**Six-axis arc welding robot arm: product brief**

**Who and why**
- Small fabrication shops and cell builders order from our catalogue. They need a floor-mounted robot arm, complete with wire feeder and torch, for MIG/MAG seams on steel frames and brackets.
- They have no robot specialist, so it must bolt down, plug in and be serviced with hand tools.

**Targets**
- Tool load 6 kg, its centre up to 50 mm ahead of the tool face and 30 mm off that face's axis
- Reach at least 1.3 m from the vertical turning axis to the wrist centre
- Turns at least 150° each way on its foot
- At least 180°/s on the first three axes, 350°/s on the last three
- Repeats within 0.1 mm at the wire
- Wrist end no wider than 200 mm, to work between clamps; the torch cable must not catch on them
- 300 A at 60 % duty; 1.2 mm wire at 18 m/min
- Complete arm no heavier than 160 kg, placed with a shop hoist
- IP54, among spatter and grinding dust

**Must fit**
- Cell floor plate, 12 mm thick: four M12 threads on 146 × 192 mm, two 10 mm pins 190 mm apart
- Control cabinet leads with two size 10B rectangular plugs
- A 50 mm² welding lead, argon at 0.5 bar, and wire from a spool beside the arm
- Tool face for common robot welding torches: 62 h7 spigot, eight M4 on 56 mm, 4 mm pin

**Volume and cost**
- 300 a year
- Works cost under €8,000; tooling for the whole arm under €60,000

**Our shop**
- We machine, cut gears, fabricate, paint and assemble. Regular suppliers cover moulding, extrusion, forging, all common casting methods, rubber, springs, electronics and drive components.

---

**What the arm has to hold**

The hard case is the arm stretched out level with 6 kg on it. I allow 26 kg for the lower arm, 23 kg for elbow and feeder, and 14.5 kg for forearm and wrist. Shoulder to elbow is 600 mm. The forearm line lies 160 mm above the elbow axis and runs 742 mm to the wrist, so the elbow-to-wrist distance is √(742² + 160²) = 759 mm. With the shoulder 105 mm ahead of the turning axis, reach is 105 + 600 + 759 = 1,464 mm.

At the elbow, gravity asks about 140 N m at the worst angle. At the shoulder it asks 69 (lower arm) + 256 (all beyond, at 0.6 m) + 140 = 465 N m.

A spring or gas balancer would relieve the shoulder, but it adds a mechanism and pivots in the spatter. A 1.5 kW servo gives 4.77 × 121 × 0.8 = 460 N m continuously, 5 short at full stretch. I leave the balancer out, but the shoulder then needs a 2 kW motor, which isn't in the model yet: 6.37 × 121 × 0.8 = 617 N m, of which the reducer is rated for 600.

**Where the cables go**

For 150° each way, cables looped outside a 200 mm radius would need about 1 m of slack at floor level. I send them up the turning axis instead. Six 11 mm hybrid cables round a 6 mm control line make a 33 mm bundle in a 40 mm tube. They twist over 340 mm, or 0.5° per mm at 170°.

A torch cable outside the forearm would bow out and catch on clamps. Ours runs through a 50 mm bore in the forearm drive, between the arms of a fork, and out through a 40 mm liner in the tool flange.

The feeder sits behind the elbow. The wire conduit along the arm turns through 335°, so at a friction of 0.2 its pull grows e^(0.2 × 5.85) = 3.2 times. A feeder at the spool end, pushing 120 N, would have 37 N left at the elbow. Pulling at the elbow turns 10 N where the conduit starts into 32 N at the rolls.

**Three large joints**

The first three axes use cycloidal reducers, whose own bearings carry the arm.

- **Turning axis.** Inertia at full stretch is about 55 kg m². Reaching 180°/s in 0.3 s takes 55 × 10.5 = 580 N m, against a 1,225 N m peak. The cable tube takes the centre, so the motor stands 82.5 mm aside and drives through 30 and 80 teeth: 122.7 to 1 in all.
- **Shoulder.** Gravity plus the same acceleration needs about 920 N m of 1,380 peak.
- **Elbow.** About 250 N m of 412 peak, with 167 rated, from a 750 W motor at 121 to 1.

A spigot alone centres each reducer output. Its dowel lies in a radial slot, so it clocks the joint without fighting the spigot.

**Play in the forearm drive**

A hollow strain wave unit would be sized by its 50 mm hole, not by its torque, and we would pay for that. A 25 to 1 planetary gearbox beside the axis, with 24 and 64 teeth of module 1.5, costs less and gives 36 N m rated where the tool asks about 10.

Plain spur teeth have 0.06 mm of play at 48 mm radius. With the wrist bent, the wire is about 450 mm off this axis, so that becomes 0.6 mm. Four springs therefore turn a split gear against the main gear with 7 N m. Above 7 N m in one direction they yield, the main gear takes the rest and the play shows again.

**A wrist under 200 mm wide**

A motor on the wrist axis would stack 46 mm of housing, 20 mm of reducer and 98 mm of motor on one side. That is 164 mm from the middle, where 100 is allowed. Both 100 W motors lie across the root of the fork instead, and belts run down each arm. Over the covers the fork is 176 mm wide.

The fifth axis has a flat strain wave unit, 75 to 1 with its belt, rated 16 N m. The tool asks 60 × 0.153 = 9.2 N m and the wrist itself 0.9. The sixth goes by belt, mitre gears and a 12-tooth pinion to 56 teeth on the hollow flange, 18.7 to 1, rated 5.3 N m against 1.8. An eccentric sleeve with two jack screws closes the pinion's mesh, and shims close the mitres.

**Iron near the floor, aluminium farther out**

Base, turret and lower arm are iron, because mass there costs little torque and stiffness is needed. The lower arm is a closed ductile iron oval with 8 mm walls. At its 131 × 72 mm section the peak moment gives 1,380,000 / 57,500 = 24 MPa, taken as an ellipse. The open hubs are not covered by that sum and need a proof load.

Elbow, forearm tube, fork, covers and wrist are A356, since each kilogram there loads the shoulder.

At 300 a year the tooling limit rules out die casting. Sand casting fits, with 1.5° draft and about 3 mm of stock on machined faces. Brackets, plates, guard and hood are laser-cut sheet, bent where needed, with no tools of their own. Gears and shafts are turned and the gears hobbed, with hardened teeth; the seats of the forearm shaft, the small pinion and the tool flange are ground. The liner and insulators are machined from acetal and laminate.

**Keeping weld current out of the arm**

The torch socket sits in an insulating flange. The feeder stands on a 3 mm laminate plate with laminate bushes, and a laminate adapter parts the torch from the tool flange. A folded sheet shields the wrist motors from torch cable and arc.

Welding lead and gas hose hang in one free bight and end in glands on the elbow, so they do not pull on the feeder. They have 1,300 mm, and I estimate 1,200 at the farthest pose. That is too close for an estimate, so the path must be measured over the full travel of shoulder and elbow before the lengths are fixed.

**Building and servicing it**

1. Screw both large reducers into the turret, then screw the base to the first output from below.
2. Add the motors and the lower arm.
3. Build the elbow, with its drives and forearm tube, on a bench and hang it on.
4. Add fork, wrist, belts and covers.
5. Pull the harness through with the connector plate off.
6. Mount feeder and torch.

Encoder cells change through a hatch between the plugs, and belts are reached under the fork covers; hex keys of 2.5 and 3 mm do both, so hand service is met there. The price of a clean base is that its reducer screws are reached only after unbolting the arm from the floor.

**Check against the brief**

- **6 kg load:** to be tested. The wrist axes have margin. The shoulder needs about 450 of its 460 N m at 1.3 m reach, and 465 at full stretch, so the 2 kW motor must go in before the test.
- **Reach:** met, 1,464 mm.
- **Turn:** met, 170° each way, with a mechanical stop just beyond. The other five axes have only software limits. Shoulder and elbow need buffered end stops too, since a control fault could swing them past those limits into someone; the stops' strength is to be worked out.
- **Speed:** the ratios give 200°/s at the slowest large axis and 430°/s at the slowest wrist axis. This needs motors good for 5,400 rpm; to be tested.
- **Repeatability 0.1 mm:** missed as drawn. No joint has a second encoder. With the wrist bent sideways the full load puts about 10 N m on the forearm gears, more than the springs' 7, so on one side the wire can shift by up to 0.6 mm. Eight springs instead of four give 2 × 7 = 14 N m and keep the teeth closed, at the price of more tooth wear; what the other joints add is to be tested.
- **Wrist width:** met, 176 mm. The torch cable lies inside the forearm but is open to view between the fork's arms; how far it bows out there at both ends of the wrist's travel is to be tested.
- **300 A, 18 m/min:** torch rated 350 A, feeder 22 m/min; heating to be tested. The torch still needs a gas nozzle, which is not in the parts list; it must be bought and delivered with the arm.
- **Mass:** to be tested; the estimate is 138 kg. Three M8 eye bolts, rated 300 kg each, take the slings; the lift is to be tested.
- **IP54:** missed as drawn. Gear rooms and connector box are sealed; the cable passages and the feeder's hood are not. The passages need grommets that let the cables twist, and the hood, which stands open at both ends, needs deeper cheeks with a sealing edge; then the arm is to be tested.
- **Floor plate, plugs, supplies, tool face:** met, with holes for M12 on 146 × 192 mm and for 10 mm pins 190 mm apart, two 10B sockets, a 50 mm² coupling, glands for gas and wire, and a 62 h7 spigot with eight M4 on 56 mm and a 4 mm pin. But welding lead, gas hose and wire arrive at a bracket that turns with the arm, so the cell must leave them slack for 340° of turn. At 1,500 N m of forward tilt each rear anchor sees about 1,500 / (2 × 0.146) = 5.1 kN, and with the arm over a corner one sees about 6.5 kN; an M12 screw of class 8.8 has a proof load of 49 kN.
- **Cost and tooling:** not costed; parts and patterns must be quoted and added up against €8,000 and €60,000 before release. Sand castings, sheet brackets and the planetary forearm drive serve it.

The largest open point is the turning-axis reducer. I have given it 186 mm across, but catalogue units of 490 N m are nearer 222 mm, and 186 mm is the size of a 265 N m unit. Either a compact unit is found, or the rating comes down or the turret grows. The shoulder unit has the same envelope and needs the same check.

**An arm that can overrun and lets dust in**

The model that follows has none of the five cures named in the check above. All five hold up its release: an overrun can hurt someone, and without the other four the arm falls short of the brief or lacks torque at full stretch.

design.py (build123d, millimetres) builds the pieces and their assembly, and ends with product, the parts list, where each made piece names the folder of its shop programs. Its other words: bodies: what moves as one, the first standing still; joins: how the copies of a body hold; joints: a tree, each at 0 in the pose drawn; flexible: thin and springy; stops: copies that meet at the end of a range; couples: gears, screws, belts and cables; springs: their two ends; cables: drawn only; order: each copy with the way it comes from, and how far; show: about six seconds of the product at work; stands: false if it is held, hung or bolted down; mounted: what a wall, door or bench holds; hosted: borne by the machine named in part_of; bends: pressed aside as the other moves; part_of: the larger machine; in_place: wound, tied or threaded where it sits; yearly: how many are made in a year; spec: the ratings, loads, sizes and flows of such a product; drives: what moves each axis; tools: tool points with their payload; unit: two parts of one bought reducer or screw. Part 1 of 6:

FILE: design.py
"""Six-axis arc welding robot with a hollow wrist, its wire feeder and its torch."""

import functools
import math
from bisect import bisect
from itertools import accumulate
from typing import NamedTuple

from build123d import *


# ---------------------------------------------------------------- axes and pose
FLOOR_PLATE = 12  # of the welding cell: the sole lies on it, and the anchor screws go into it
J2_X, J2_Z = 105, 315  # shoulder, from the foot of J1
ARM = 600  # J2 to J3
RISE = 160  # J3 to the J4 line
FORE = 742  # J3 to J5, along J4
HAND = 100  # J5 to the flange face
LEAN = 71  # lower arm, back from upright
BEND = 81  # wrist, down from straight

X, Y, Z = Vector(1, 0, 0), Vector(0, 1, 0), Vector(0, 0, 1)
BASE_AT = Pos(0, 0, FLOOR_PLATE)
ARM_AT = BASE_AT * Pos(J2_X, 0, J2_Z) * Rot(0, -90 - LEAN, 0)  # x runs from J2 to J3
ELBOW_AT = Pos((ARM_AT * Pos(ARM, 0, 0)).position)  # origin on J3
FORE_AT = ELBOW_AT * Pos(0, 0, RISE)  # x is J4
WRIST_AT = FORE_AT * Pos(FORE, 0, 0) * Rot(0, BEND, 0)  # x is J6

# ---------------------------------------------------------------- shop sizes
DRAFT = 0.027  # taper of cast walls, 1.5 degrees
STOCK = 3  # on cast faces that are machined
PLAY = 0.04  # off a spigot
TIGHT = 0.02  # in the seat of a pressed ring or pin
LEAD = 0.5  # lead-in chamfer
NIP = 0.2  # left open under whatever clamps a bearing ring, so that the screws press on the ring
BACKLASH = 0.03  # off each gear's teeth
PITCH = {2.5: 0.45, 3: 0.5, 4: 0.7, 5: 0.8, 6: 1, 8: 1.25, 10: 1, 12: 1.75}  # M10 is the fine thread of the grease plugs
CLEARANCE = {2.5: 2.9, 3: 3.4, 4: 4.5, 5: 5.5, 6: 6.6, 8: 9, 12: 14}
HEAD = {2.5: 4.5, 3: 5.5, 4: 7, 5: 8.5, 6: 10, 8: 13, 12: 18}  # ISO 4762
KEY = {2.5: 2, 3: 2.5, 4: 3, 5: 4, 6: 5, 8: 6, 12: 10}
COUNTERBORE = {3: 6.5, 4: 8, 5: 10, 6: 11, 8: 15}
POINT = math.tan(math.radians(20))  # of a 140 degree drill


# ---------------------------------------------------------------- drawing aids
def along(x):
    return Plane.YZ.offset(x)


def across(y):
    return Plane.XZ.offset(-y)


def level(z):
    return Plane.XY.offset(z)


def facing(at, way, x=None):
    """A place at a point, its z along way."""
    return Plane(origin=at, z_dir=way, x_dir=x or (Y if abs(Vector(way).X) > 0.9 else X)).location


def circle(pcd, angles, z=0):
    """Points on a bolt circle; angles is a list of degrees, or (count, first angle)."""
    if isinstance(angles, tuple):
        angles = [angles[1] + 360 * k / angles[0] for k in range(angles[0])]
    return [Vector(pcd / 2 * math.cos(math.radians(a)), pcd / 2 * math.sin(math.radians(a)), z) for a in angles]


def rounded(corners):
    """The circles that round the corners (u, v, radius) of an anticlockwise outline; hollow corners get a negative radius."""
    circles = []
    for before, (u, v, r), after in zip(corners[-1:] + corners[:-1], corners, corners[1:] + corners[:1]):
        a, b = (Vector(p[0] - u, p[1] - v).normalized() for p in (before, after))
        centre = Vector(u, v) + (a + b) * (r / abs(a.cross(b).Z))
        circles.append((centre.X, centre.Y, math.copysign(r, b.cross(a).Z)))
    return circles


def oblong(u0, u1, v0, v1, r):
    return rounded([(u0, v0, r), (u1, v0, r), (u1, v1, r), (u0, v1, r)])


def centred(width, height, r, u=0, v=0):
    return oblong(u - width / 2, u + width / 2, v - height / 2, v + height / 2, r)


def mirrored(half):
    """An outline from its lower half, which runs from left to right."""
    return half + [(u, -v, r) for u, v, r in half[::-1]]


def wrap(circles, inset=0):
    """The outline that runs anticlockwise round the circles (u, v, radius) like a belt, drawn in by inset."""
    circles = [(Vector(u, v), r - inset) for u, v, r in circles]
    if len(circles) == 1:
        return Wire.make_circle(circles[0][1], Plane(circles[0][0]))
    normals = []
    for (a, ra), (b, rb) in zip(circles, circles[1:] + circles[:1]):
        normals.append(math.atan2((b - a).Y, (b - a).X) - math.acos((ra - rb) / (b - a).length))
    on = lambda k, angle: circles[k][0] + Vector(math.cos(angle), math.sin(angle)) * circles[k][1]
    edges = []
    for k, (_, r) in enumerate(circles):
        start, end = normals[k - 1], normals[k]
        sweep = (end - start) % math.tau if r > 0 else -((start - end) % math.tau)
        if abs(r) > 1e-6:
            edges.append(Edge.make_three_point_arc(on(k, start), on(k, start + sweep / 2), on(k, end)))
        edges.append(Edge.make_line(on(k, end), on((k + 1) % len(circles), end)))
    return Wire(edges)


def slab(circles, plane, a, b, inset=0):
    """The outline, carried straight from plane(a) to plane(b)."""
    return Solid.extrude(plane(a) * Face(wrap(circles, inset)), plane(b).origin - plane(a).origin)


def blend(plane, *levels):
    """A ruled loft through levels (height, outline, inset)."""
    return Solid.make_loft([plane(h) * wrap(circles, inset) for h, circles, inset in levels], ruled=True)


def drafted(circles, plane, parting, *ends, edge=0):
    """The outline at the parting, tapering to one end or both, where its edge is broken by edge."""
    levels = [(parting, circles, 0)]
    for end in ends:
        near = end - math.copysign(edge, end - parting)
        taper = abs(near - parting) * DRAFT
        levels += [(near, circles, taper)] + [((near + 2 * end) / 3, circles, taper + 0.35 * edge), (end, circles, taper + edge)] * bool(edge)
    return blend(plane, *sorted(levels, key=lambda row: row[0]))


def rod(d, a, b):
    return Solid.make_cylinder(d / 2, (Vector(b) - Vector(a)).length, Plane(origin=a, z_dir=Vector(b) - Vector(a)))


def block(x0, x1, y0, y1, z0, z1):
    return Solid.make_box(x1 - x0, y1 - y0, z1 - z0, Plane((x0, y0, z0)))


def wedge(*points):
    return ConvexPolyhedron(points, mode=Mode.PRIVATE)


def chamfered(profile):
    """The corners (radius, z) of a half section that is given as (diameter, z) or (diameter, z, chamfer)."""
    points = [Vector(p[0] / 2, p[1]) for p in profile]
    corners = []
    for k, (p, given) in enumerate(zip(points, profile)):
        if len(given) > 2 and given[2]:
            corners += [p + (q - p).normalized() * given[2] for q in (points[k - 1], points[(k + 1) % len(points)])]
        else:
            corners.append(p)
    return [(p.X, p.Y) for p in corners]


def turned(profile, at=Location()):
    """The half section, revolved about z."""
    section = Face(Wire.make_polygon([(r, 0, z) for r, z in chamfered(profile)]))
    return at * Solid.revolve(section, 360, Axis.Z)


def tube(bore, d, z0, z1, edge=0):
    return [(bore, z0, edge * bool(bore)), (d, z0, edge), (d, z1, edge), (bore, z1, edge * bool(bore))]


def cut(*solids):
    add(list(solids), mode=Mode.SUBTRACT)


class Bore(NamedTuple):
    """Steps (diameter, depth) from a mouth inward along way; a third number is the lead-in of a step that fits."""

    at: Vector
    way: Vector
    steps: list

    def solid(self):
        profile, top = [(0, 0)], 0
        for d, depth, *lead in self.steps:
            profile += [(d + 2 * lead[0], top), (d, top + lead[0])] if lead and lead[0] else [(d, top)]
            profile.append((d, depth))
            top = depth
        return turned(profile + [(0, top)], facing(self.at, self.way))


class Drilling(NamedTuple):
    """A hole from its mouth along way: plain, tapped or reamed to depth, with a counterbore sink deep."""

    at: Vector
    way: Vector
    d: float
    depth: float
    kind: str = "plain"
    through: bool = True
    sink_d: float = 0
    sink: float = 0

    @property
    def pilot(self):
        return {"plain": self.d, "tapped": round(self.d - PITCH.get(self.d, 0) + 0.01, 1), "reamed": round(self.d - 0.2, 1)}[self.kind]

    @property
    def drilled(self):
        return self.depth + (0 if self.through else {"plain": 0, "tapped": 2.5 * PITCH.get(self.d, 0), "reamed": 1}[self.kind])

    def solid(self):
        profile = [(0, 0)] + ([(self.sink_d, 0), (self.sink_d, self.sink), (self.d, self.sink)] if self.sink else [(self.d, 0)]) + [(self.d, self.depth)]
        if self.drilled > self.depth:
            profile += [(self.pilot, self.depth), (self.pilot, self.drilled)]
        return turned(profile + [(0, self.drilled + (0 if self.through else self.pilot / 2 * POINT))], facing(self.at, self.way))


class Recess(NamedTuple):
    """A milled outline, sunk by depth under the plane of its mouth."""

    outline: list
    mouth: Plane
    depth: float

    def solid(self):
        return slab(self.outline, self.mouth.offset, -self.depth, 0)


class Screws(NamedTuple):
    """Like screws: the points under their heads, the way they go in, their size, and the grip that they pass before the thread."""

    points: list
    way: Vector
    d: int
    length: int
    grip: float

    def on(self, place):
        return self._replace(points=[(place * Pos(p)).position for p in self.points], way=(place * Pos(self.way)).position - place.position)

    def places(self, frame=Location()):
        return [frame * facing(p, -self.way) for p in self.points]

    def clear(self, sink=0, start=0, end=None):
        """Clearance holes from start to end of the grip; sink: the depth of a counterbore for the head."""
        depth = (end or self.grip) - start + sink
        return [Drilling(Vector(p) + self.way * (start - sink), self.way, CLEARANCE[self.d], depth, sink_d=COUNTERBORE[self.d] if sink else 0, sink=sink) for p in self.points]

    def tapped(self, through=0):
        """Their threads: blind, or through a wall of that thickness."""
        depth = through or math.ceil(self.length - self.grip + 1.5 * PITCH[self.d])
        return [Drilling(Vector(p) + self.way * self.grip, self.way, self.d, depth, "tapped", bool(through)) for p in self.points]


class Dowels(NamedTuple):
    """Like pins across a joint face: the points where they cross it, and the way into the piece that they are pressed in, by half their length."""

    points: list
    way: Vector
    d: int
    length: int

    on = Screws.on

    def places(self, frame=Location()):
        return [frame * facing(p - self.way * (self.length / 2), self.way) for p in self.points]

    def seats(self):
        return [Drilling(p, self.way, self.d - TIGHT, self.length / 2, "reamed", False) for p in self.points]

    def mates(self, through=0):
        """The sliding holes in the other piece: blind, or through a wall of that thickness."""
        return [Drilling(p, -self.way, self.d + 0.02, through or self.length / 2 + 0.5, "reamed", bool(through)) for p in self.points]


def zero_mark(at, way):
    """A dot that stands opposite its mate when the joint is at zero"""
    return Drilling(at, way, 2, 0.5, through=False)


def grease_way(at, depth):
    """A passage behind a DIN 906 M10 x 1 plug, which is taken out while grease is pumped in."""
    inward = -Plane(at).z_dir
    return [Drilling(at.position, inward, 9, depth, through=False), Drilling(at.position, inward, 10, 12, "tapped", False)]


def machine(*features):
    """Cuts bores, holes and recesses from the piece in hand."""
    cut(*(feature.solid() for feature in features))


class Panel(NamedTuple):
    """A flat of a sheet piece, with holes (u, v, d) or cut-outs (outlines). folds: (a, b, angle, panel), which stands to the left of the edge a to b, its u along that edge."""

    corners: list
    holes: list = []
    folds: list = []

    def face(self):
        plane = Face(Wire.make_polygon([c[:2] for c in self.corners]))
        for u, v, r in self.corners:
            if r:
                plane = plane.fillet_2d(r, [plane.vertices().sort_by_distance((u, v, 0))[0]])
        return Face(plane.outer_wire(), [wrap([(h[0], h[1], h[2] / 2)] if isinstance(h, tuple) else h) for h in self.holes])

    def solids(self, t, r):
        solids = [Solid.extrude(self.face(), Z * t)]
        for a, b, angle, panel in self.folds:
            edge = Plane(origin=a, x_dir=Vector(b) - Vector(a), z_dir=Z).location
            height, length = t + r if angle > 0 else -r, math.dist(a, b)
            root = Face(Wire.make_polygon([(0, 0, 0), (length, 0, 0), (length, 0, t), (0, 0, t)]))
            solids.append(edge * Solid.revolve(root, abs(angle), Axis((0, 0, height), X * angle)))
            solids += [edge * Pos(0, 0, height) * Rot(angle, 0, 0) * Pos(0, 0, -height) * s for s in panel.solids(t, r)]
        return solids


def flat(u0, u1, v0, v1, lower=0, upper=None):
    """The corners of a rectangular panel, with the radii of its lower and upper pair."""
    upper = lower if upper is None else upper
    return [(u0, v0, lower), (u1, v0, lower), (u1, v1, upper), (u0, v1, upper)]


def slot(u0, u1, v, width):
    return [(u0, v, width / 2), (u1, v, width / 2)]


def gear(module, teeth, shift=0, thinning=BACKLASH):
    """The face of a 20 degree involute spur gear, one tooth on +x."""
    pitch, pressure = module * teeth / 2, math.radians(20)
    base, tip, root = pitch * math.cos(pressure), pitch + module * (1 + shift), pitch - module * (1.25 - shift)
    involute = lambda r: math.sqrt(max(r * r / base**2 - 1, 0)) - math.acos(min(base / r, 1))
    half = lambda r: (module * (math.pi / 2 + 2 * shift * math.tan(pressure)) - thinning) / (2 * pitch) + involute(pitch) - involute(r)
    at = lambda r, a: (r * math.cos(a), r * math.sin(a))
    foot, step, edges = max(base, root + 0.3 * module), math.tau / teeth, []
    flank, toe = (foot, (foot + tip) / 2, tip), half(foot) + 0.2 * module / root
    for k in range(teeth):
        a = k * step
        edges += [
            Edge.make_line(at(root, a - toe), at(foot, a - half(foot))),
            Edge.make_three_point_arc(*(at(r, a - half(r)) for r in flank)),
            Edge.make_three_point_arc(at(tip, a - half(tip)), at(tip, a), at(tip, a + half(tip))),
            Edge.make_three_point_arc(*(at(r, a + half(r)) for r in flank[::-1])),
            Edge.make_line(at(foot, a + half(foot)), at(root, a + toe)),
            Edge.make_line(at(root, a + toe), at(root, a + step - toe)),
        ]
    return Face(Wire(edges))


def meshed(turn, teeth, toward, mate):
    """The turn of a gear of mate teeth, which lies at the angle toward from a gear that is turned by turn."""
    return toward + 180 - (180 + (turn - toward) * teeth) / mate


def tooth_gaps(module, teeth, shift, z0, z1, thinning=BACKLASH):
    """What the hob takes from a blank between z0 and z1."""
    rim = Face(Wire.make_circle(module * (teeth / 2 + 2)), [gear(module, teeth, shift, thinning).outer_wire()])
    return Solid.extrude(Pos(0, 0, z0) * rim, Z * (z1 - z0))


def oval(x, wide, deep, power=2.8):
    """A full oval across x, wide in z and deep in y; both halves lean in from y = 0 by the draft."""
    edges = []
    for high in (deep / 2, -deep / 2):
        lean = DRAFT * abs(high)
        turns = [k * math.pi / 400 for k in range(401)]
        rise = [abs(math.sin(t)) ** (2 / power) if 0 < k < 400 else 0 for k, t in enumerate(turns)]
        fine = [Vector(x, high * r, (wide / 2 - lean * r) * math.copysign(abs(math.cos(t)) ** (2 / power), math.cos(t))) for t, r in zip(turns, rise)]
        run = [0, *accumulate((b - a).length for a, b in zip(fine, fine[1:]))]
        spots = [(bisect(run, s := run[-1] * k / 12) - 1, s) for k in range(1, 12)]
        points = [fine[0], *(fine[i] + (fine[i + 1] - fine[i]) * ((s - run[i]) / (run[i + 1] - run[i])) for i, s in spots), fine[-1]]
        ways = [Vector(0, way * high, -lean).normalized() * (run[-1] / 12) for way in (1, -1)]
        edges.append(Edge.make_spline(points, ways, parameters=list(range(13)), scale=False))
    return Wire(edges)


# ---------------------------------------------------------------- bought drives
class Cycloidal(NamedTuple):
    """An RV type reducer; z runs from its output face toward the motor."""

    flange: int
    pcd: int
    body: int
    carrier: int
    flange_from: int
    flange_to: int
    case_to: int
    length: int
    motor_at: int
    rows: tuple  # output screws: (bolt circle, angles within a group)
    pins: tuple  # output dowel: bolt circle, angle from the middle of a group, diameter, length
    pilot: int
    cranks: tuple  # their circle, the pocket at each one's end, and bore and cord of the O-ring that keeps its grease from the screws


class Servo(NamedTuple):
    """An AC servo motor with brake and encoder; its shaft points along z from the flange face."""

    square: int
    flange: int
    spigot: int
    pcd: int
    screw: int
    stator: int
    brake: int
    encoder: int
    shaft: int
    reach: int


GROUPS = (65, 185, 305)  # three groups of screws between the cranks
RV60 = Cycloidal(186, 172, 150, 124, 24, 40, 58, 66, 84, ((82, (-20, 0, 20)), (54, (-16, 16))), (106, 0, 8, 20), 40, (83, 20, 23, 2))
RV50C = RV60._replace(rows=((100, (-34, -17, 0, 17, 34)),), pins=(74, 8.5, 8, 20), pilot=56, cranks=(90, 20, 23, 2))  # hollow, for J1
RV20 = Cycloidal(145, 131, 118, 96, 20, 34, 50, 58, 72, ((64, (-27, 0, 27)),), (82, 13.5, 6, 16), 40, (68, 16, 18, 1.5))
RV_RATIO, RV50C_RATIO, RV_INPUT = 121, 46, 30
GROOVE_DEPTH, GROOVE_WIDTH = 0.75, 1.4  # of an O-ring's groove, in cords
SERVO_100 = Servo(100, 10, 95, 115, 8, 104, 36, 20, 19, 45)
SERVO_80 = Servo(80, 8, 70, 90, 6, 92, 36, 20, 19, 35)
SERVO_60 = Servo(60, 7, 50, 70, 4, 62, 34, 20, 14, 30)
SERVO_40 = Servo(40, 7, 30, 46, 4, 52, 28, 18, 8, 25)
SPIGOT = 3  # length of a motor's or reducer's spigot
SLOT_TRAVEL = 1  # of a reducer's dowel along its slot in the link


def output_screws(rv, grip, length):
    return Screws([p for pcd, row in rv.rows for p in circle(pcd, [g + a for g in GROUPS for a in row], -grip)], Z, 8, length, grip)


def output_dowel(rv):
    """It clocks the link, and with the 12.9 screws carries five times the rated torque."""
    pcd, angle, d, length = rv.pins
    return Dowels(circle(pcd, [GROUPS[0] + angle]), Z, d, length)


def dowel_slot(rv, hub):
    """The spigot alone centres the link, so the dowel lies in a slot along the radius."""
    pcd, angle, d, length = rv.pins
    ends = [circle(pcd + way * SLOT_TRAVEL, [GROUPS[0] + angle])[0] for way in (-1, 1)]
    return Recess([(p.X, p.Y, (d + PLAY) / 2) for p in ends], Plane(hub), length / 2 + 0.5)


def crank_ends(rv):
    return circle(rv.cranks[0], [g - 60 for g in GROUPS])


def case_screws(rv, angles, d, length, extra=0):
    return Screws(circle(rv.pcd, angles, rv.flange_from), Z, d, length, rv.flange_to - rv.flange_from + extra)


def motor_screws(servo, length):
    return Screws(circle(servo.pcd, (4, 45), -servo.flange), Z, servo.screw, length, servo.flange)


def motor_on(rv):
    return Pos(0, 0, rv.motor_at) * Rot(0, 180, 0)


# ---------------------------------------------------------------- base and J1
FOOT, DECK, SOLE_STOCK = 18, 96, 5  # heights of the sole and of the top
BASE_D, BASE_ROOM_D, BASE_ROOM = 197, 152, 64
ANCHOR_X, ANCHOR_Y = 73, 96
SOLE = rounded(mirrored([(-110, -88, 8), (-94, -112, 8), (-53, -112, 6), (-47, -107, 6), (47, -107, 6), (53, -112, 6), (84, -112, 10), (117, -66, 10)]))
SIDE_PADS = (oblong(-52, 52, -106, 106, 9), oblong(-39, 39, -97.5, 97.5, 8))  # at the sole and at the top
FRONT_PAD = (oblong(0, 114, -38, 38, 9), oblong(0, 99, -21, 21, 8))
BOX_BACK, BOX_FRONT, BOX_HALF, BOX_TOP, BOX_WALL = -178, -99, 96, 112, 10
J1_Z = 84  # output face of the reducer
J1_AT = Pos(0, 0, J1_Z)
J1_RING_D, J1_RING_TOP, J1_BOSS = 190, 146, 140
# The cables rise through a tube in the hollow reducer; the motor stands beside it and turns the reducer's centre gear
J1_MODULE, J1_TEETH, J1_PINION_TEETH, J1_GEAR_Z, J1_PINION_Z = 1.5, 80, 30, (172, 184), (171, 185)
J1_CENTRES = J1_MODULE * (J1_TEETH + J1_PINION_TEETH) / 2
J1_TUBE_BORE, J1_TUBE_D, J1_TUBE_TOP, J1_SEAL = 40, 45, 203, (60, 8)
GEAR_CASE_D, GEAR_ROOM_D, GEAR_ROOM_TOP, ROOF, J1_SPIGOT_L = 150, 130, 187, 198, 10
TOWER_D, PINION_ROOM_D, PINION_FLOOR, J1_PAD, J1_PAD_T, J1_PAD_Z = 74, 54, 169, 104, 16, 226
J1_MOTOR_AT = Pos(0, J1_CENTRES, J1_PAD_Z) * Rot(0, 0, 90) * Rot(0, 180, 0)
J1_GEAR_SCREW = Screws([Z * (SERVO_100.reach + 4)], -Z, 6, 16, 4)
J1_NIPPLE = Vector(42, -26, ROOF)
J1_OUTPUT = output_screws(RV50C, J1_Z - BASE_ROOM, 35)
J1_CASE = case_screws(RV50C, (16, 0), 8, 50, J1_RING_TOP - J1_Z - RV50C.flange_to)
BIG_MOTOR = motor_screws(SERVO_100, 25)
ANCHORS = Screws([Vector(i * ANCHOR_X, j * ANCHOR_Y, FOOT) for i in (-1, 1) for j in (-1, 1)], -Z, 12, FOOT + FLOOR_PLATE, FOOT)
EARTH_AT = Pos(96, -77, FOOT + 1.5)
EARTH_SCREW = Screws([Z * 1.6], -Z, 6, 12, 1.6)
LOCATING_HOLES = [Drilling(Vector(0, side * 95, 0), Z, 10, 14, "reamed", False) for side in (-1, 1)]  # for two pins in the floor plate
OUTLET, OUTLET_D, GLAND_H, GLAND_PCD = Vector(-105.5, 0, 42), 42, 10, 26  # the trunk of all cables leaves the box toward the axis
OUTLET_AT, OUTLET_SEAT = facing(OUTLET, -X), centred(58, 58, 8.5, OUTLET.Y, OUTLET.Z)
OUTLET_SCREWS = Screws(circle(60, (4, 45), 5), -Z, 4, 10, 5)
HYBRID_D, CONTROL_D, WELDING_D, HOSE_D = 11, 6, 13.5, 7
# The turret's stop meets the sleeve just past 170 degrees. The soft pin stands the drive's peak torque, bends to take up an overrun, and is then renewed
STOPPER, STOPPER_D, STOPPER_L, STOPPER_SUNK, BUFFER_D = Vector(-118, 0, BOX_TOP), 20, 60, 33, 24

THIN, THIN_R, SHEET, SHEET_R, PLATE_T, PLATE_R = 1.21, 1.3, 3.04, 3, 4.76, 5  # gauges, and their bend radii
GASKET, GASKET_SQUEEZED = 1.5, 1.25
PLATE_AT = facing((BOX_BACK - GASKET_SQUEEZED, 0, 0), -X, -Y)
PLATE_SPOTS = [(u, v) for u in (-88, -30, 30, 88) for v in (5.5, 106.5)]
PLATE_SCREWS = Screws([Vector(u, v, PLATE_T) for u, v in PLATE_SPOTS], -Z, 4, 12, PLATE_T + GASKET_SQUEEZED)
SOCKETS = [Vector(u, 56, PLATE_T) for u in (58, -58)]  # size 10B rectangular connectors, for power and for signals
SOCKET_W, SOCKET_H, SOCKET_HOLES, SOCKET_CUT_OUT = 43, 73, (32, 83), (35, 60)
SOCKET_SCREWS = Screws([s + Vector(i * SOCKET_HOLES[0] / 2, j * SOCKET_HOLES[1] / 2, 4) for s in SOCKETS for i in (-1, 1) for j in (-1, 1)], -Z, 4, 8, 4)
BOARD_W, BOARD_H, BOARD_T, BOARD_R, BOARD_MIDDLE, BOARD_PLUG, STANDOFF = 62, 84, 1.6, 2, Vector(0, 56), (-14, -32), 20
CELLS = [(-26, 9.5), (-26, -9.5)]  # plus ends of the two AA holders
BOARD_SPOTS = [(i * 26.5, j * 37.5) for i in (-1, 1) for j in (-1, 1)]
BOARD_AT = PLATE_AT * Pos(BOARD_MIDDLE - Z * (STANDOFF + BOARD_T))
STANDOFF_SCREWS = Screws([BOARD_MIDDLE + Vector(u, v, PLATE_T) for u, v in BOARD_SPOTS], -Z, 3, 8, PLATE_T)
BOARD_SCREWS = Screws([Vector(u, v) for u, v in BOARD_SPOTS], Z, 3, 6, BOARD_T)
# The cells face a hatch between the sockets, and are changed through it
HATCH, HATCH_T, HATCH_WINDOW = 66, 1.9, (58, 44)
HATCH_AT = PLATE_AT * Pos(BOARD_MIDDLE + Z * (PLATE_T + GASKET_SQUEEZED))
HATCH_SCREWS = Screws([Vector(i * 27, j * 27.5, HATCH_T) for i in (-1, 1) for j in (-1, 1)], -Z, 3, 8, HATCH_T + GASKET_SQUEEZED)

GUARD_X, GUARD_Z, GUARD_H = -168, 38, 93
GUARD_AT = facing((GUARD_X, (GUARD_Z + SOLE_STOCK) * DRAFT - BOX_HALF - 2, GUARD_Z), Z * DRAFT - Y)
GUARD_SCREWS = Screws([Vector(10, v, SHEET) for v in (14, 56)], -Z, 5, 12, SHEET)
PAD_SLOPE = math.degrees(math.atan2(8.5, DECK - FOOT))
RATING_AT = facing((-3, -106, FOOT), -Y) * Rot(-PAD_SLOPE, 0, 0) * Pos(0, 36, 0)
J1_INDEX_AT = facing((114, 0, FOOT), X, Z) * Rot(0, math.degrees(math.atan2(15, DECK - FOOT)), 0) * Pos(73, 0, 0)
RING_INDEX_AT = facing((J1_RING_D / 2, 0, RV50C.flange_to + 6), X, Z)  # its mate on the J1 ring
J1_DRAIN_AT, J1_DRAIN_X = facing((104.5, 0, 73), X), RV50C.cranks[0] / 2  # grease outlet; its passage opens under one of the reducer's cranks
RATING_W, RATING_H, RATING_T = 45, 56, 0.91
INDEX_W, INDEX_H, INDEX_T = 9, 18, 0.91
INDEX_SCREWS = Screws([Vector(0, v, INDEX_T) for v in (-5.5, 5.5)], -Z, 2.5, 6, INDEX_T)

# ---------------------------------------------------------------- turret and J2
TURRET_D, TURRET_TOP, SHOULDER_D, SHOULDER_BACK, CRADLE_WALL = 192, 172, 198, -53, 14
J2_Y = -130  # output face of the reducer
J2_AT = facing((J2_X, J2_Y, J2_Z), Y)
J2_FACE, MOTOR_SEAT_D = J2_Y + RV60.flange_from, 142
J2_MOTOR_AT = J2_AT * motor_on(RV60) * Rot(0, 0, 180)
J2_CASE = case_screws(RV60, (12, 15), 8, 30)
J2_OUTPUT_AT = facing((0, J2_Y, 0), Y) * Rot(0, 0, -10)  # on the lower arm
J2_OUTPUT = output_screws(RV60, 35, 50)
EYES = [facing((17, -98, 159), -Y, Z), facing((0, 138, 200), Y, Z)]  # the far sling passes outside the J1 motor
EYE_BOSS_D, EYE_STOCK = 27, 2  # each eye bolt seats on the milled end of a boss
STOP_X, STOP_Z, STOP_T, STOP_HALF = 104, 165, 16, 37
STOP_SCREWS = Screws([Vector(STOP_X + STOP_T, y, STOP_Z) for y in (-29, -15, 15, 29)], -X, 8, 30, STOP_T)
STOP_DOWEL = Dowels([Vector(STOP_X, 0, STOP_Z)], -X, 10, 24)
STOP = rounded([(-7.5, 126, 3), (7.5, 126, 3), (7.5, 140, 10), (14, 154, 7), (STOP_HALF, 154, 3), (STOP_HALF, 176, 3), (-STOP_HALF, 176, 3), (-STOP_HALF, 154, 3), (-14, 154, 7), (-7.5, 140, 10)])
LUG_HOLE, GAUGE_D = Vector(84, -98, 420), 8  # at the zero of J2 a gauge pin goes through it into the lower arm
J2_DRAIN_AT = facing((J2_X, SHOULDER_BACK, J2_Z - 58), Y)  # under the motor, at the bottom of the grease room
POST_AT = facing((-84, -50, ROOF), Z)  # bracket for the welding leads
POST_W, POST_H, POST_FOOT, POST_SHELF = 63, 192.5, 18, 46
POST_SCREWS = Screws([Vector(10, v, PLATE_T) for v in (16, 48)], -Z, 6, 14, PLATE_T)
# Two clips on a tab of that bracket hold the trunk on the axis, so that it twists clear of the tube
TRUNK_D, HARNESS_D, CLIP_EYE, POST_TAB, TRUNK_CLIPS_Z = 34, 28, 12, (62, 104, 57), (281, 300)
TRUNK_CLIPS_AT = [facing((-TRUNK_D / 2 - CLIP_EYE, POST_AT.position.Y + POST_W + PLATE_R, z), -Y, -X) for z in TRUNK_CLIPS_Z]
CLAMP_AT = facing((-8, -86, 204), -Y, X - Z * 0.25)

# ---------------------------------------------------------------- lower arm and J3
ARM_Y, ARM_WALL = -162, 8  # middle plane of the beam
BEAM = [(10, 120, 58), (70, 130, 70), (125, 131, 72), (200, 137, 77), (330, 127, 72), (535, 102, 62), (595, 90, 52)]  # x, width, depth
HUB_D, HUB_RIM, CUP_D = 130, -200, 100
TOP_HUB_D, TOP_HUB_RIM, TOP_CUP_D = 102, -192, 81
J3_Y, BOSS_D = -128, 154
J3_OUTPUT_AT = facing((ARM, J3_Y, 0), Y)  # on the lower arm
J3_OUTPUT = output_screws(RV20, 30, 45)
J3_AT = facing((0, J3_Y, 0), Y)  # on the elbow
J3_FACE, J3_SEAT_D = J3_Y + RV20.flange_to, 112
J3_CASE = case_screws(RV20, (12, 15), 6, 25)
J3_MOTOR_AT = J3_AT * motor_on(RV20) * Rot(0, 0, 90)
J3_MOTOR = motor_screws(SERVO_80, 20)
J3_DRAIN_AT = facing((-BOSS_D / 2 + 2, J3_Y + RV20.length - 2, 0), -X)
NIPPLES = [facing((40, J2_Y - J2_OUTPUT.grip, 3), -Y), facing((ARM + 32, J3_Y - J3_OUTPUT.grip, -3), -Y)]
SLEEVE_FROM, SLEEVE_TO, SLEEVE_T = 130, 530, 2  # the cloth lies smooth, without folds
SPARE_PAD_AT = facing((565, ARM_Y, -51), -Z)  # a thread for the user's hoses, closed by its screw
SPARE_SCREW = Screws([Vector()], -Z, 5, 8, 0)
STRAPS, STRAP_W = (420, 485), 12

# ---------------------------------------------------------------- elbow and J4
HEAD_BACK, HEAD_FRONT, HEAD_HALF, HEAD_FLAT = 83, 202, 67, 33
NECK_Y = -60
NECK_WINDOW = (97, 37, 23)  # where the cables leave the neck
J4_MODULE, J4_TEETH, J4_PINION_TEETH, J4_GEARBOX = 1.5, 64, 24, 25
J4_CENTRES = J4_MODULE * (J4_TEETH + J4_PINION_TEETH) / 2
J4_BORE, J4_BEARING, J4_BEARING_X = 50, (70, 100, 13), 175
J4_ROOM, J4_RETAINER_D, J4_COVER_T = 106, 122, 12
J4_SEAT = J4_BEARING_X + J4_BEARING[2]
J4_AT = facing((0, 0, RISE), X)  # on the elbow, z along J4
PINION_ON = circle(2 * J4_CENTRES, [-45])[0]  # the pinion's axis, across J4
PINION_AT = J4_AT * Pos(PINION_ON)
# Springs turn a split gear against J4's own, so that the two pinch the pinion's teeth with 7 N m and leave no play
J4_GEAR_X, SPLIT_X = (93, 108), (86, 92.95)
SPLIT_TURN = math.degrees(4 * BACKLASH / (J4_MODULE * J4_TEETH))
SPRING_R, SPRING_WIRE, SPRING_D, SPRING_COILS, SPRING_FREE, SPRING_FITTED = 37, 0.9, 5, 7, 17.5, 14
SPRING_PLACES = [Rot(0, 0, 90 * k) for k in range(4)]
SPRING_PINS = Dowels([(place * Pos(SPRING_R, SPRING_FITTED / 2, J4_GEAR_X[0])).position for place in SPRING_PLACES], Z, 5, 10)
J4_COVER_X = HEAD_BACK - J4_COVER_T
J4_COVER = [(0, 0, 66), (5, -77, -10), (PINION_ON.X, PINION_ON.Y, 41)]
J4_COVER_SEATS = [(p.X, p.Y, 32) for p in circle(86, [90 * k + a for k in range(4) for a in (28, 62)])], [(PINION_ON.X, PINION_ON.Y, 42.5)]
J4_COVER_DOWELS = Dowels([*circle(119, [106], HEAD_BACK), PINION_ON + circle(71, [-35], HEAD_BACK)[0]], Z, 5, 16)
J4_COVER_SCREWS = Screws(circle(119, [20, 77, 135, 193, 250], J4_COVER_X) + [PINION_ON + p for p in circle(71, [10, -80], J4_COVER_X)], Z, 5, 22, J4_COVER_T)
GEARBOX_L, GEARBOX_D, GEARBOX_SPIGOT = 72, 60, 40
GEARBOX_AT = PINION_AT * Pos(0, 0, J4_COVER_X)
GEARBOX_SCREWS = Screws(circle(52, (4, 0), 6), -Z, 5, 14, 6)
J4_MOTOR_AT = GEARBOX_AT * Pos(0, 0, -GEARBOX_L) * Rot(0, 0, -90)
J4_MOTOR = motor_screws(SERVO_60, 16)
RETAINER_SCREWS = Screws(circle(111, (8, 22.5), J4_SEAT + 9), -Z, 4, 16, 9 + NIP)
GLAND_AT = facing((111, -64, 69), -Y)
GLAND_SCREWS = Screws([Vector(0, v, 4) for v in (-21, 21)], -Z, 4, 12, 4)
PORT_AT, PORT_T = facing((176, -68, 110), -Y), 1.9  # plate over the grease port of J4
GREASE_PORT = Drilling((PORT_AT * Pos(-8, 9)).position, Y, 6.6, 55)
J4_DRAIN_AT = facing((140, HEAD_HALF, RISE - 4), Y)
TOP_EYE, TOP_BOSS_D = facing((169, HEAD_HALF + 2, RISE + 15), Y, Z), 24  # the third sling keeps the folded robot upright
# A strip on the head grips the welding lead and the gas hose in glands, so that no pull reaches the feeder
SUPPORT_AT = facing((0, HEAD_HALF + PLATE_T, 0), -Y)
SUPPORT_SCREWS = Screws([Vector(x, RISE + 24) for x in (108, 134)], Z, 6, 14, PLATE_T)
SMALL_GLAND, LARGE_GLAND = (12, 15, 21, 18, 5), (25, 30, 30, 32, 6)  # thread, spanner size and height; spanner size and thickness of the nut
PORT_SCREWS = Screws([Vector(i * 18, j * 10, PORT_T) for i in (-1, 1) for j in (-1, 1)], -Z, 4, 10, PORT_T)
THROAT, THROAT_OUT, THROAT_FROM, THROAT_TO, THROAT_Y, THROAT_W = 44, 83, 42, 96, -17, 40  # a cover on the slope under the neck: its angle, and its place out from and along that slope
THROAT_AT = Rot(0, -THROAT, 0) * Rot(180, 0, 0) * Pos(0, 0, THROAT_OUT) * Rot(-math.degrees(DRAFT), 0, 0) * Pos((THROAT_FROM + THROAT_TO) / 2, -THROAT_Y, 0)
THROAT_SCREWS = Screws([Vector(i * 21, j * 14.5, PORT_T) for i in (-1, 1) for j in (-1, 1)], -Z, 4, 8, PORT_T)
THROAT_HOLE = Drilling(THROAT_AT.position, -Plane(THROAT_AT).z_dir, 20, 26)  # the cables are hooked round the neck's bend through it
GUSSET_X = 172
GUSSET_AT = facing((GUSSET_X, 0, 0), X + Y * DRAFT, Y - X * DRAFT)
GUSSET_SCREWS = Screws([Vector(18, 76, SHEET), Vector(68, 104, SHEET)], -Z, 5, 12, SHEET)
J4_INDEX_AT = facing((HEAD_FRONT - 6, -HEAD_HALF, RISE), -Y)

SADDLE_Z, SHELF_Z, SHELF_HALF, SHELF_Y = 80, 106, 28, -22
SADDLE_AT = facing((-12, SHELF_Y, SADDLE_Z), Z)
SADDLE_SCREWS = Screws([Vector(u, v, PLATE_T) for u in (12, 32) for v in (-14, 12)], -Z, 6, 14, PLATE_T)
FEEDER_BACK, FEEDER_FRONT, FEEDER_TOP = -155, -15, 243.5
# A plate and bushes insulate the feeder from the arm
INSULATOR_T, BUSH_D, BUSH_COLLAR_D, BUSH_COLLAR, WASHER_T, FEEDER_WASHER = 3, 12, 34, 4, 1.6, (9, 28, 3)
FEEDER_FOOT, FEEDER_WALL = SHELF_Z + INSULATOR_T, 8
FEEDER_GRIP = INSULATOR_T + PLATE_T + BUSH_COLLAR + FEEDER_WASHER[2]  # collar and washer bridge the bracket's slot; at 12 N m the laminate bears 30 MPa
FEEDER_SCREWS = Screws([Vector(x, SHELF_Y, FEEDER_FOOT - FEEDER_GRIP) for x in (-135, -85)], Z, 8, 25, FEEDER_GRIP)
FRAME_Y, CASE_FOOT, CASE_BACK = (6, 12), 148, 48  # the frame's back plate, and the gear case behind it
FEED_X, ROLL_SPAN, ROLL_D, ROLL_GAP = -85, 27, 36, 0.04  # the grooves close to 0.85, so 1.2 mm wire lifts the upper rolls against their springs
ROLLS = [(FEED_X + i * ROLL_SPAN, RISE + j * (ROLL_D + ROLL_GAP) / 2) for i in (-1, 1) for j in (-1, 1)]
ROLL_MODULE, ROLL_TEETH, FEED_TEETH, ROLL_GEAR_Y, ROLL_GEAR_W = 1, 36, 24, 5.8, 4  # a pinion drives the lower rolls, and these the upper ones
FEED_PINION = (FEED_X, ROLLS[0][1] + math.sqrt((ROLL_MODULE * (ROLL_TEETH + FEED_TEETH) / 2) ** 2 - ROLL_SPAN**2))
# Each upper roll lies on a pressure arm. A spring of 54 N under a knob loads it with 160 N; the knob, backed off 12, frees it
PRESSURE_PIVOT, KNOB_SPAN, KNOB_Y, PRESSURE_FOOT, PRESSURE_LIFT = 14, 53, 27, (RISE - 3, RISE + 3), 10
KNOB_D, KNOB_THREAD, KNOB_PITCH, KNOB_TOP = 28, 16, 1.5, 257
PRESSURE_WIRE, PRESSURE_D, PRESSURE_COILS, PRESSURE_FREE, PRESSURE_FITTED = 1.8, 14, 13, 62, 50
SPRING_SEATS = {side: Vector(FEED_X + side * KNOB_SPAN, KNOB_Y, PRESSURE_FOOT[1]) for side in (-1, 1)}
HOOD_Y, HOOD_FOOT, HOOD_TOP, HOOD_T, HOOD_R = -42, 111, 34, 1.52, 1
HOOD_W, HOOD_H = 144, 117
HOOD_AT = facing((-13, HOOD_Y, HOOD_FOOT), Y, -X)  # u runs rearward, v up
WINDOWS = [rounded([(15, 37, 5), (48, 37, 5), (70, 68, 5), (70, 97, 5), (15, 97, 5)]), rounded([(82, 63, 5), (103, 41, 5), (134, 41, 5), (134, 97, 5), (82, 97, 5)])]
LATCH_AT, CATCH_DEPTH = HOOD_AT * Pos(77, 35, 0), 10
HINGE_X, HINGE_L = -85, 50
# The torch socket is keyed in an insulating flange, whose shroud covers all but the seat of the lug; a boot covers the lug and its screw
TORCH_FLANGE_T, TORCH_SPIGOT, TORCH_HEXAGON, TORCH_SOCKET_L, TORCH_PORTS_Z, GAS_OFFSET = 6, 16, 28, 52, 34, 5
TORCH_FLANGE_SCREWS = Screws([Vector(0, v, TORCH_FLANGE_T) for v in (-22, 22)], -Z, 4, 12, TORCH_FLANGE_T)
LUG_AT, LUG_T, LUG_D, LUG_L = facing((0, TORCH_HEXAGON / 2, TORCH_PORTS_Z), Y), 3, 14, 42
LUG_SCREW = Screws([Z * (LUG_T + WASHER_T)], -Z, 8, 12, LUG_T + WASHER_T)
SHROUD_HALF, SHROUD_SIDE, SHROUD_SUNK, BOOT_TOP, BOOT_END = 12, 20, 0.5, 16.5, 54
GAS_VALVE, GAS_NIPPLE_Y = Vector(FEEDER_FRONT + 10, 0, 204), -26

# ---------------------------------------------------------------- forearm and J5
TUBE_BORE, TUBE_WEB, TUBE_END, TUBE_PILOT, TUBE_SEAL = 72, 207, 360, 80, 80
WEAR_BORE, WEAR_L = 79.4, 13  # the front seal runs on a hardened sleeve
TUBE = [(133, 203), (133, 217), (122, 224), (106, 236), (96, 256), (94, 290), (100, 322), (114, 339), (128, 349), (128, TUBE_END)]  # diameter, x
TUBE_AT = facing((0, 0, 0), X)
TUBE_SCREWS = Screws(circle(60, (8, 22.5), TUBE_WEB), -Z, 5, 25, TUBE_WEB - J4_SEAT - SPIGOT + NIP)
TUBE_DOWEL = Dowels(circle(60, [0], J4_SEAT + SPIGOT - NIP), -Z, 4, 10)
TUBE_INDEX_AT = facing((-HEAD_HALF, 0, TUBE[0][1] + 6.5), -X, Z)
FORK_ROOT, FORK_TIP, FORK_GAP, FORK_FLOOR, FORK_STEP, FORK_HALF, FORK_RIM = 374, FORE + 48, 47, 54, 60, 66, 9
# Where the wrist swings the cast faces stand back, and only a faced boss round J5 comes near it
RELIEF_FROM, RELIEF_Y, FORK_BOSS_D, FORK_BOSS_Y, FORK_FACED_D = 640, 48.5, 92, 45, 96
FORK_SCREWS = Screws([Vector(FORK_ROOT, i * 36, j * 30) for i in (-1, 1) for j in (-1, 1)], -X, 8, 25, FORK_ROOT - TUBE_END)
FORK_DOWEL = Dowels([Vector(TUBE_END, 0, -52)], -X, 6, 16)
FORK_SIDE = [(FORK_ROOT + 11, -52, 16), (570, -31, 500), (715, -47, 250), (FORK_TIP, -47, 42), (FORK_TIP, 47, 42), (705, 47, 400), (490, 70, 200), (421, 70, 22), (FORK_ROOT, 38, 16), (FORK_ROOT, -12, 60)]
FORK_LENGTH, FORK_MIDDLE = FORK_TIP - TUBE_END, (FORK_TIP + TUBE_END) / 2
FORK_WELL = rounded([(FORK_ROOT + 19, -41.5, 8), (570, -22, 400), (695, -35, 8), (695, 38.5, 8), (490, 61, 150), (424, 61, 13), (FORK_ROOT + 9, 33, 8), (FORK_ROOT + 9, -11, 40)])
BRIDGE_TOP, BRIDGE_BOTTOM, BRIDGE_WALL = 535, 440, 7  # the walls between the arms end here
COVER_SCREWS = [(382, 34), (396, -43.5), (497, 62), (489, -33), (620, 49), (616, -29), (FORE + 29.5, 31), (FORE + 29.5, -31)]  # 7 from the edge, for a wall round each counterbore
COVER_CROWN, COVER_CREASE, COVER_FALL, COVER_WALL, COVER_RIM, COVER_SEAT, COVER_STOCK = 88, 5, 0.06, 5.5, 5, 11, 3.5
BELT_Y, BELT_W, BELT_PITCH, MOTOR_Z = 73, 9, 3, 33
BELTS = {-1: (24, 36, 192), 1: (18, 72, 237)}  # by side: teeth of the motor pulley, the driven pulley and the belt
WINDOW_W, WINDOW_H, MOTOR_PLATE_W, MOTOR_PLATE_H = 46, 41.5, 76, 44
WAVE_RATIO, WAVE_BODY, WAVE_FLANGE, WAVE_PILOT = 50, 62, 74, 14
# A sheet parts the wrist motors and their plugs from the torch cable and the arc; it hangs under four lugs, clear of both arms
SHIELD_X, SHIELD_Z, SHIELD_L, SHIELD_H, SHIELD_HALF = 432, -3, 92, 50, 45.5
SHIELD_BOLTS, SHIELD_BOLT_Y, SHIELD_LUG_T = (475, 518), 40.5, 11

# ---------------------------------------------------------------- wrist, J6 and torch
EAR_R, EAR_Y, SLOT_Y, FAR_SLOT_Y, WRIST_FLOOR, WRIST_FACE, WRIST_HALF, WRIST_BEVEL = 27, 46, 21, 14.5, 46, 80, 44, 16
WAVE_AT = facing((0, -EAR_Y, 0), -Y)  # z runs from the output face outward
WAVE_SCREWS = Screws(circle(68, (8, 22.5), FORK_FLOOR - EAR_Y + 7), -Z, 3, 12, 7)
EAR_T, EAR_SEAT_END = 19, 18  # the inside of the driven ear is milled back for the heads of its screws
EAR_SCREWS = Screws(circle(25, (6, 30), -EAR_T), Z, 4, 25, EAR_T)
EAR_DOWEL = Dowels(circle(25, [0]), Z, 3, 8)
JOURNAL_AT = facing((0, EAR_Y, 0), Y)
JOURNAL_L, JOURNAL_BEARING, JOURNAL_BEARING_Y, JOURNAL_SEAL_Y = 18, (50, 65, 7), 54, 48.5  # the bearing's outer ring floats in the fork
JOURNAL_SCREWS = Screws(circle(43, [side * a for a in (50, 100, 150) for side in (-1, 1)], JOURNAL_L), -Z, 3, 25, JOURNAL_L)
J6_MODULE, J6_TEETH, J6_PINION_TEETH, J6_SHIFT, J6_THINNING = 1, 56, 12, 0.3, 0.005
J6_CENTRES = J6_MODULE * (J6_TEETH + J6_PINION_TEETH) / 2
J6_GEAR_X, J6_BEARING, J6_BEARING_X, J6_ROOM, J6_ROOM_X = (54, 62), (60, 76, 8), WRIST_FACE, 71, 52
SEAL_RING, SEAL_RING_X, X_RING, X_RING_X = (40, 45, 17), 47, 1.78, 58  # an X-ring in the flange runs on a hardened ring in the housing
SMALL_BEARING, MITRE_BEARING = (8, 16, 5), (8, 22, 7)  # 688 and 608; both rings are set in retaining compound
SMALL_SEAT, MITRE_SEAT, JOURNAL_D = SMALL_BEARING[1] + 0.03, MITRE_BEARING[1] + 0.03, JOURNAL_BEARING[0] + TIGHT / 2
MITRE_TEETH, MITRE_MODULE, MITRE_THINNING, MITRE_FRONT, MITRE_BACK, MITRE_HUB, MITRE_SCREW = 20, 1.25, 0.005, 10, 19, 16, 16.7
MITRE_ROOM, MITRE_FLOOR, SHIM = 37, 19, 0.5  # a shim behind each mitre gear is picked to take out their play
ACCESS_D = 34  # the screws of the J5 output go in straight through this bore in the far ear, which is then plugged
PINION_BEARINGS_X, MITRE_BEARINGS_Y = (MITRE_BACK + SHIM, 41, 46), (J6_CENTRES + MITRE_BACK + SHIM, 62)
PARALLEL_KEY_B = 2  # width
PARALLEL_KEY_H = 2  # height
PARALLEL_KEY_L = 8  # length over the round ends
PARALLEL_KEY_CHAMFER = 0.2  # chamfer of the long edges
KEY_FOOT, KEY_WAY = 2.8, 5  # floors of the DIN 6885 keyways in an 8 mm shaft and its hub, from the axis
KEY_TOP = KEY_FOOT + PARALLEL_KEY_H
# Two jack screws turn the pinion's eccentric sleeve until the teeth run without play, and lock it there
SLEEVE_D, SLEEVE_THROW, SLEEVE_FLAT, JACK_X, JACK_SPAN, JACK_L = 20, 0.6, 7.5, 33, 9, 10
J6_AT = facing((0, 0, 0), X)
J6_PINION_AT = facing((0, J6_CENTRES, 0), X)
MITRE_SHAFT_AT = facing((0, J6_CENTRES, 0), Y)
# The J6 bearing's whole seat and shoulder are in the cap, which lies hard on the housing, on two dowels, and nips the ring by 0.02
CAP_BACK, CAP_FRONT, CAP_NIP = WRIST_FACE, WRIST_FACE + 13, 0.02
CAP_SCREWS = Screws(circle(88, [45 + 90 * k + a for k in range(4) for a in (-9, 9)], WRIST_FACE + 11.5), -Z, 3, 20, 11.5)
CAP_DOWELS = Dowels(circle(92, (2, 45), WRIST_FACE), -Z, 4, 12)
FLANGE_BORE, FLANGE_D, FLANGE_L, FLANGE_PCD = 44, 62, 5, 56  # the hollow flange of 6 kg welding robots: 62 h7, 8 x M4 on 56, dowel 4 H7
ADAPTER_D, ADAPTER_END = 84, 111
FLANGE_SCREWS = Screws(circle(FLANGE_PCD, (8, 0), HAND + 6), -Z, 4, 12, 6)
DOWEL_AT = circle(FLANGE_PCD, [22.5], HAND)[0]
SENSOR_PILOT, SENSOR_PILOT_L = 66, 4
SENSOR_DOWEL = Dowels(circle(73, [0], ADAPTER_END), -Z, 4, 10)
SENSOR_SCREWS = Screws(circle(73, (8, 22.5), ADAPTER_END + 6), -Z, 4, 16, 6)
SENSOR_BAND, SENSOR_END, HOLDER_END = (138, 145), 182, 243

# The sensor's mount is sprung onto its seat. From 12 N m it tilts, which opens the contact and spares the wrist; its springs are not drawn
SENSOR_PIVOT, SENSOR_BALL, SENSOR_STEM, SENSOR_TILT, SENSOR_NOSE, BOOT_SEAT, MOUNT_D = 134, 54, 44, 6, 150, 64, 62
SHANK_D, SHANK_L, SHANK_KEY, SHANK_FLAT, SHANK_SCREW_Z, SHANK_SCREW_L = 40, 20, 6, 19, 170, 12  # a key clocks the torch in the mount, and two set screws hold it
NECK_D, NECK_STRAIGHT, NECK_R, NECK_ANGLE, NECK_TAIL = 16, 316, 50, 35, 53
NECK_END_AT = Pos(NECK_STRAIGHT, 0, -NECK_R) * Rot(0, NECK_ANGLE, 0) * Pos(NECK_TAIL, 0, NECK_R) * facing((0, 0, 0), X)
TIP_HOLDER_L, TIP_L, GAS_HOLES_Z = 22, 48, 11.5


def belt_drive(side):
    """Pitch radii, centre distance and the motor's x for the belt on that side of the fork."""
    r1, r2 = (n * BELT_PITCH / math.tau for n in BELTS[side][:2])
    centres = 250
    for _ in range(20):
        a = math.asin((r1 - r2) / centres)
        centres = (BELTS[side][2] * BELT_PITCH - r1 * (math.pi + 2 * a) - r2 * (math.pi - 2 * a)) / (2 * math.cos(a))
    return r1, r2, centres, FORE - math.sqrt(centres**2 - MOTOR_Z**2)


def wrist_motor_at(side):
    return facing((belt_drive(side)[3], side * FORK_FLOOR, MOTOR_Z), Y * side)


def cover_screws(side):
    return Screws([Vector(x, side * (FORK_HALF + COVER_SEAT), z) for x, z in COVER_SCREWS], -Y * side, 4, 20, COVER_SEAT)


def shield_screws(side):
    return Screws([Vector(x, side * SHIELD_BOLT_Y, SHIELD_Z) for x in SHIELD_BOLTS], Z, 4, 10, THIN)


CLAMP_SCREW = Screws([Vector(0, 0, 1.2)], -Z, 6, 10, 1.2)
MOTOR_PLATE_SCREWS = Screws([Vector(i * 29.5, j * 8, PLATE_T) for i in (-1, 1) for j in (-1, 1)], -Z, 4, 10, PLATE_T)
WRIST_MOTOR_SCREWS = motor_screws(SERVO_40, 12)


# ================================================================ castings
# Each has a skin (the outside as cast, with stock), a room (what the core leaves), and the faces, bores and holes that are machined.
# Small ribs and bosses meet their walls without fillets
@functools.cache
def base_skin():
    with BuildPart() as skin:
        add(drafted([(0, 0, BASE_D / 2 - 0.5)], level, FOOT, DECK))
        add([blend(level, (FOOT, foot, 0), (DECK, top, 0)) for foot, top in (SIDE_PADS, FRONT_PAD)])
        fillet([edge for edge in skin.edges(Select.NEW) if edge.bounding_box().size.Z > 1], 8)
        add(drafted(SOLE, level, -SOLE_STOCK, FOOT + 1.5, edge=2))
        fillet(skin.edges(Select.NEW), 3)
        add(drafted(oblong(-120, -40, -62, 62, 8), level, 0, DECK - 6, edge=3))
        add(drafted(oblong(BOX_BACK - 2 * STOCK, BOX_FRONT + 2, -BOX_HALF - 2, BOX_HALF + 2, 6), level, -SOLE_STOCK, BOX_TOP + 2, edge=1))
        cut(blend(level, (DECK, [(0, 0, RV50C.body / 2)], 0), (J1_Z + STOCK, [(0, 0, RV50C.body / 2)], 2)))
    return skin.part


@functools.cache
def base_rooms():
    """In the connector box with its passage, and under the deck."""
    box = slab(oblong(-BOX_HALF + BOX_WALL + 3, BOX_HALF - BOX_WALL - 3, BOX_WALL + 1, BOX_TOP - BOX_WALL - 1, 6), along, BOX_BACK - 10, BOX_FRONT - BOX_WALL + 2)
    boss = slab([(STOPPER.X, 0, 18), (BOX_FRONT, 0, 20)], level, BOX_TOP - STOPPER_SUNK - 6, BOX_TOP)
    under = turned([(0, -25), (BASE_ROOM_D - 2, -25), (BASE_ROOM_D, -SOLE_STOCK), (BASE_ROOM_D - 5, BASE_ROOM - 2, 6), (0, BASE_ROOM - 2)])
    return box - boss + rod(OUTLET_D, OUTLET - X * 10, OUTLET + X * 42), under


BASE_BORES = [
    Bore(Vector(0, 0, DECK), -Z, [(RV50C.body + 6, DECK - J1_Z), (RV50C.pilot, DECK - BASE_ROOM + 1, LEAD)]),
    Bore(Vector(0, 0, BASE_ROOM - 2), Z, [(118, 2)]),
    Bore(STOPPER, -Z, [(STOPPER_D - TIGHT, STOPPER_SUNK, LEAD)]),
]
DECK_HOLES = J1_OUTPUT.on(J1_AT).clear()
DECK_SLOT = dowel_slot(RV50C, J1_AT)
J1_DRAIN = [*grease_way(J1_DRAIN_AT, J1_DRAIN_AT.position.X - J1_DRAIN_X + 5), Drilling(Vector(J1_DRAIN_X, 0, J1_Z), -Z, 8, J1_Z - J1_DRAIN_AT.position.Z, through=False)]
ANCHOR_HOLES = [Drilling(p + Z * 2, -Z, CLEARANCE[12], FOOT + 2, sink_d=24, sink=2) for p in ANCHORS.points]
BASE_SIDE_HOLES = GUARD_SCREWS.on(GUARD_AT).tapped(BOX_WALL + 4) + EARTH_SCREW.on(EARTH_AT).tapped() + INDEX_SCREWS.on(J1_INDEX_AT).tapped() + OUTLET_SCREWS.on(OUTLET_AT).tapped() + J1_DRAIN
BOX_HOLES = PLATE_SCREWS.on(PLATE_AT).tapped()


def make_base():
    with BuildPart() as base:
        add(base_skin())
        cut(*base_rooms())
        cut(block(-200, 130, -130, 130, -10, 0))  # sole
        cut(block(-200, BOX_BACK, -130, 130, -10, 130))  # seat of the connector plate
        cut(block(-200, BOX_FRONT + 5, -130, 130, BOX_TOP, 130))
        cut(slab(OUTLET_SEAT, along, OUTLET.X - 5, OUTLET.X))
        machine(*BASE_BORES, *DECK_HOLES, DECK_SLOT, *ANCHOR_HOLES, *LOCATING_HOLES, *BOX_HOLES)
        machine(*BASE_SIDE_HOLES)
    return base.part
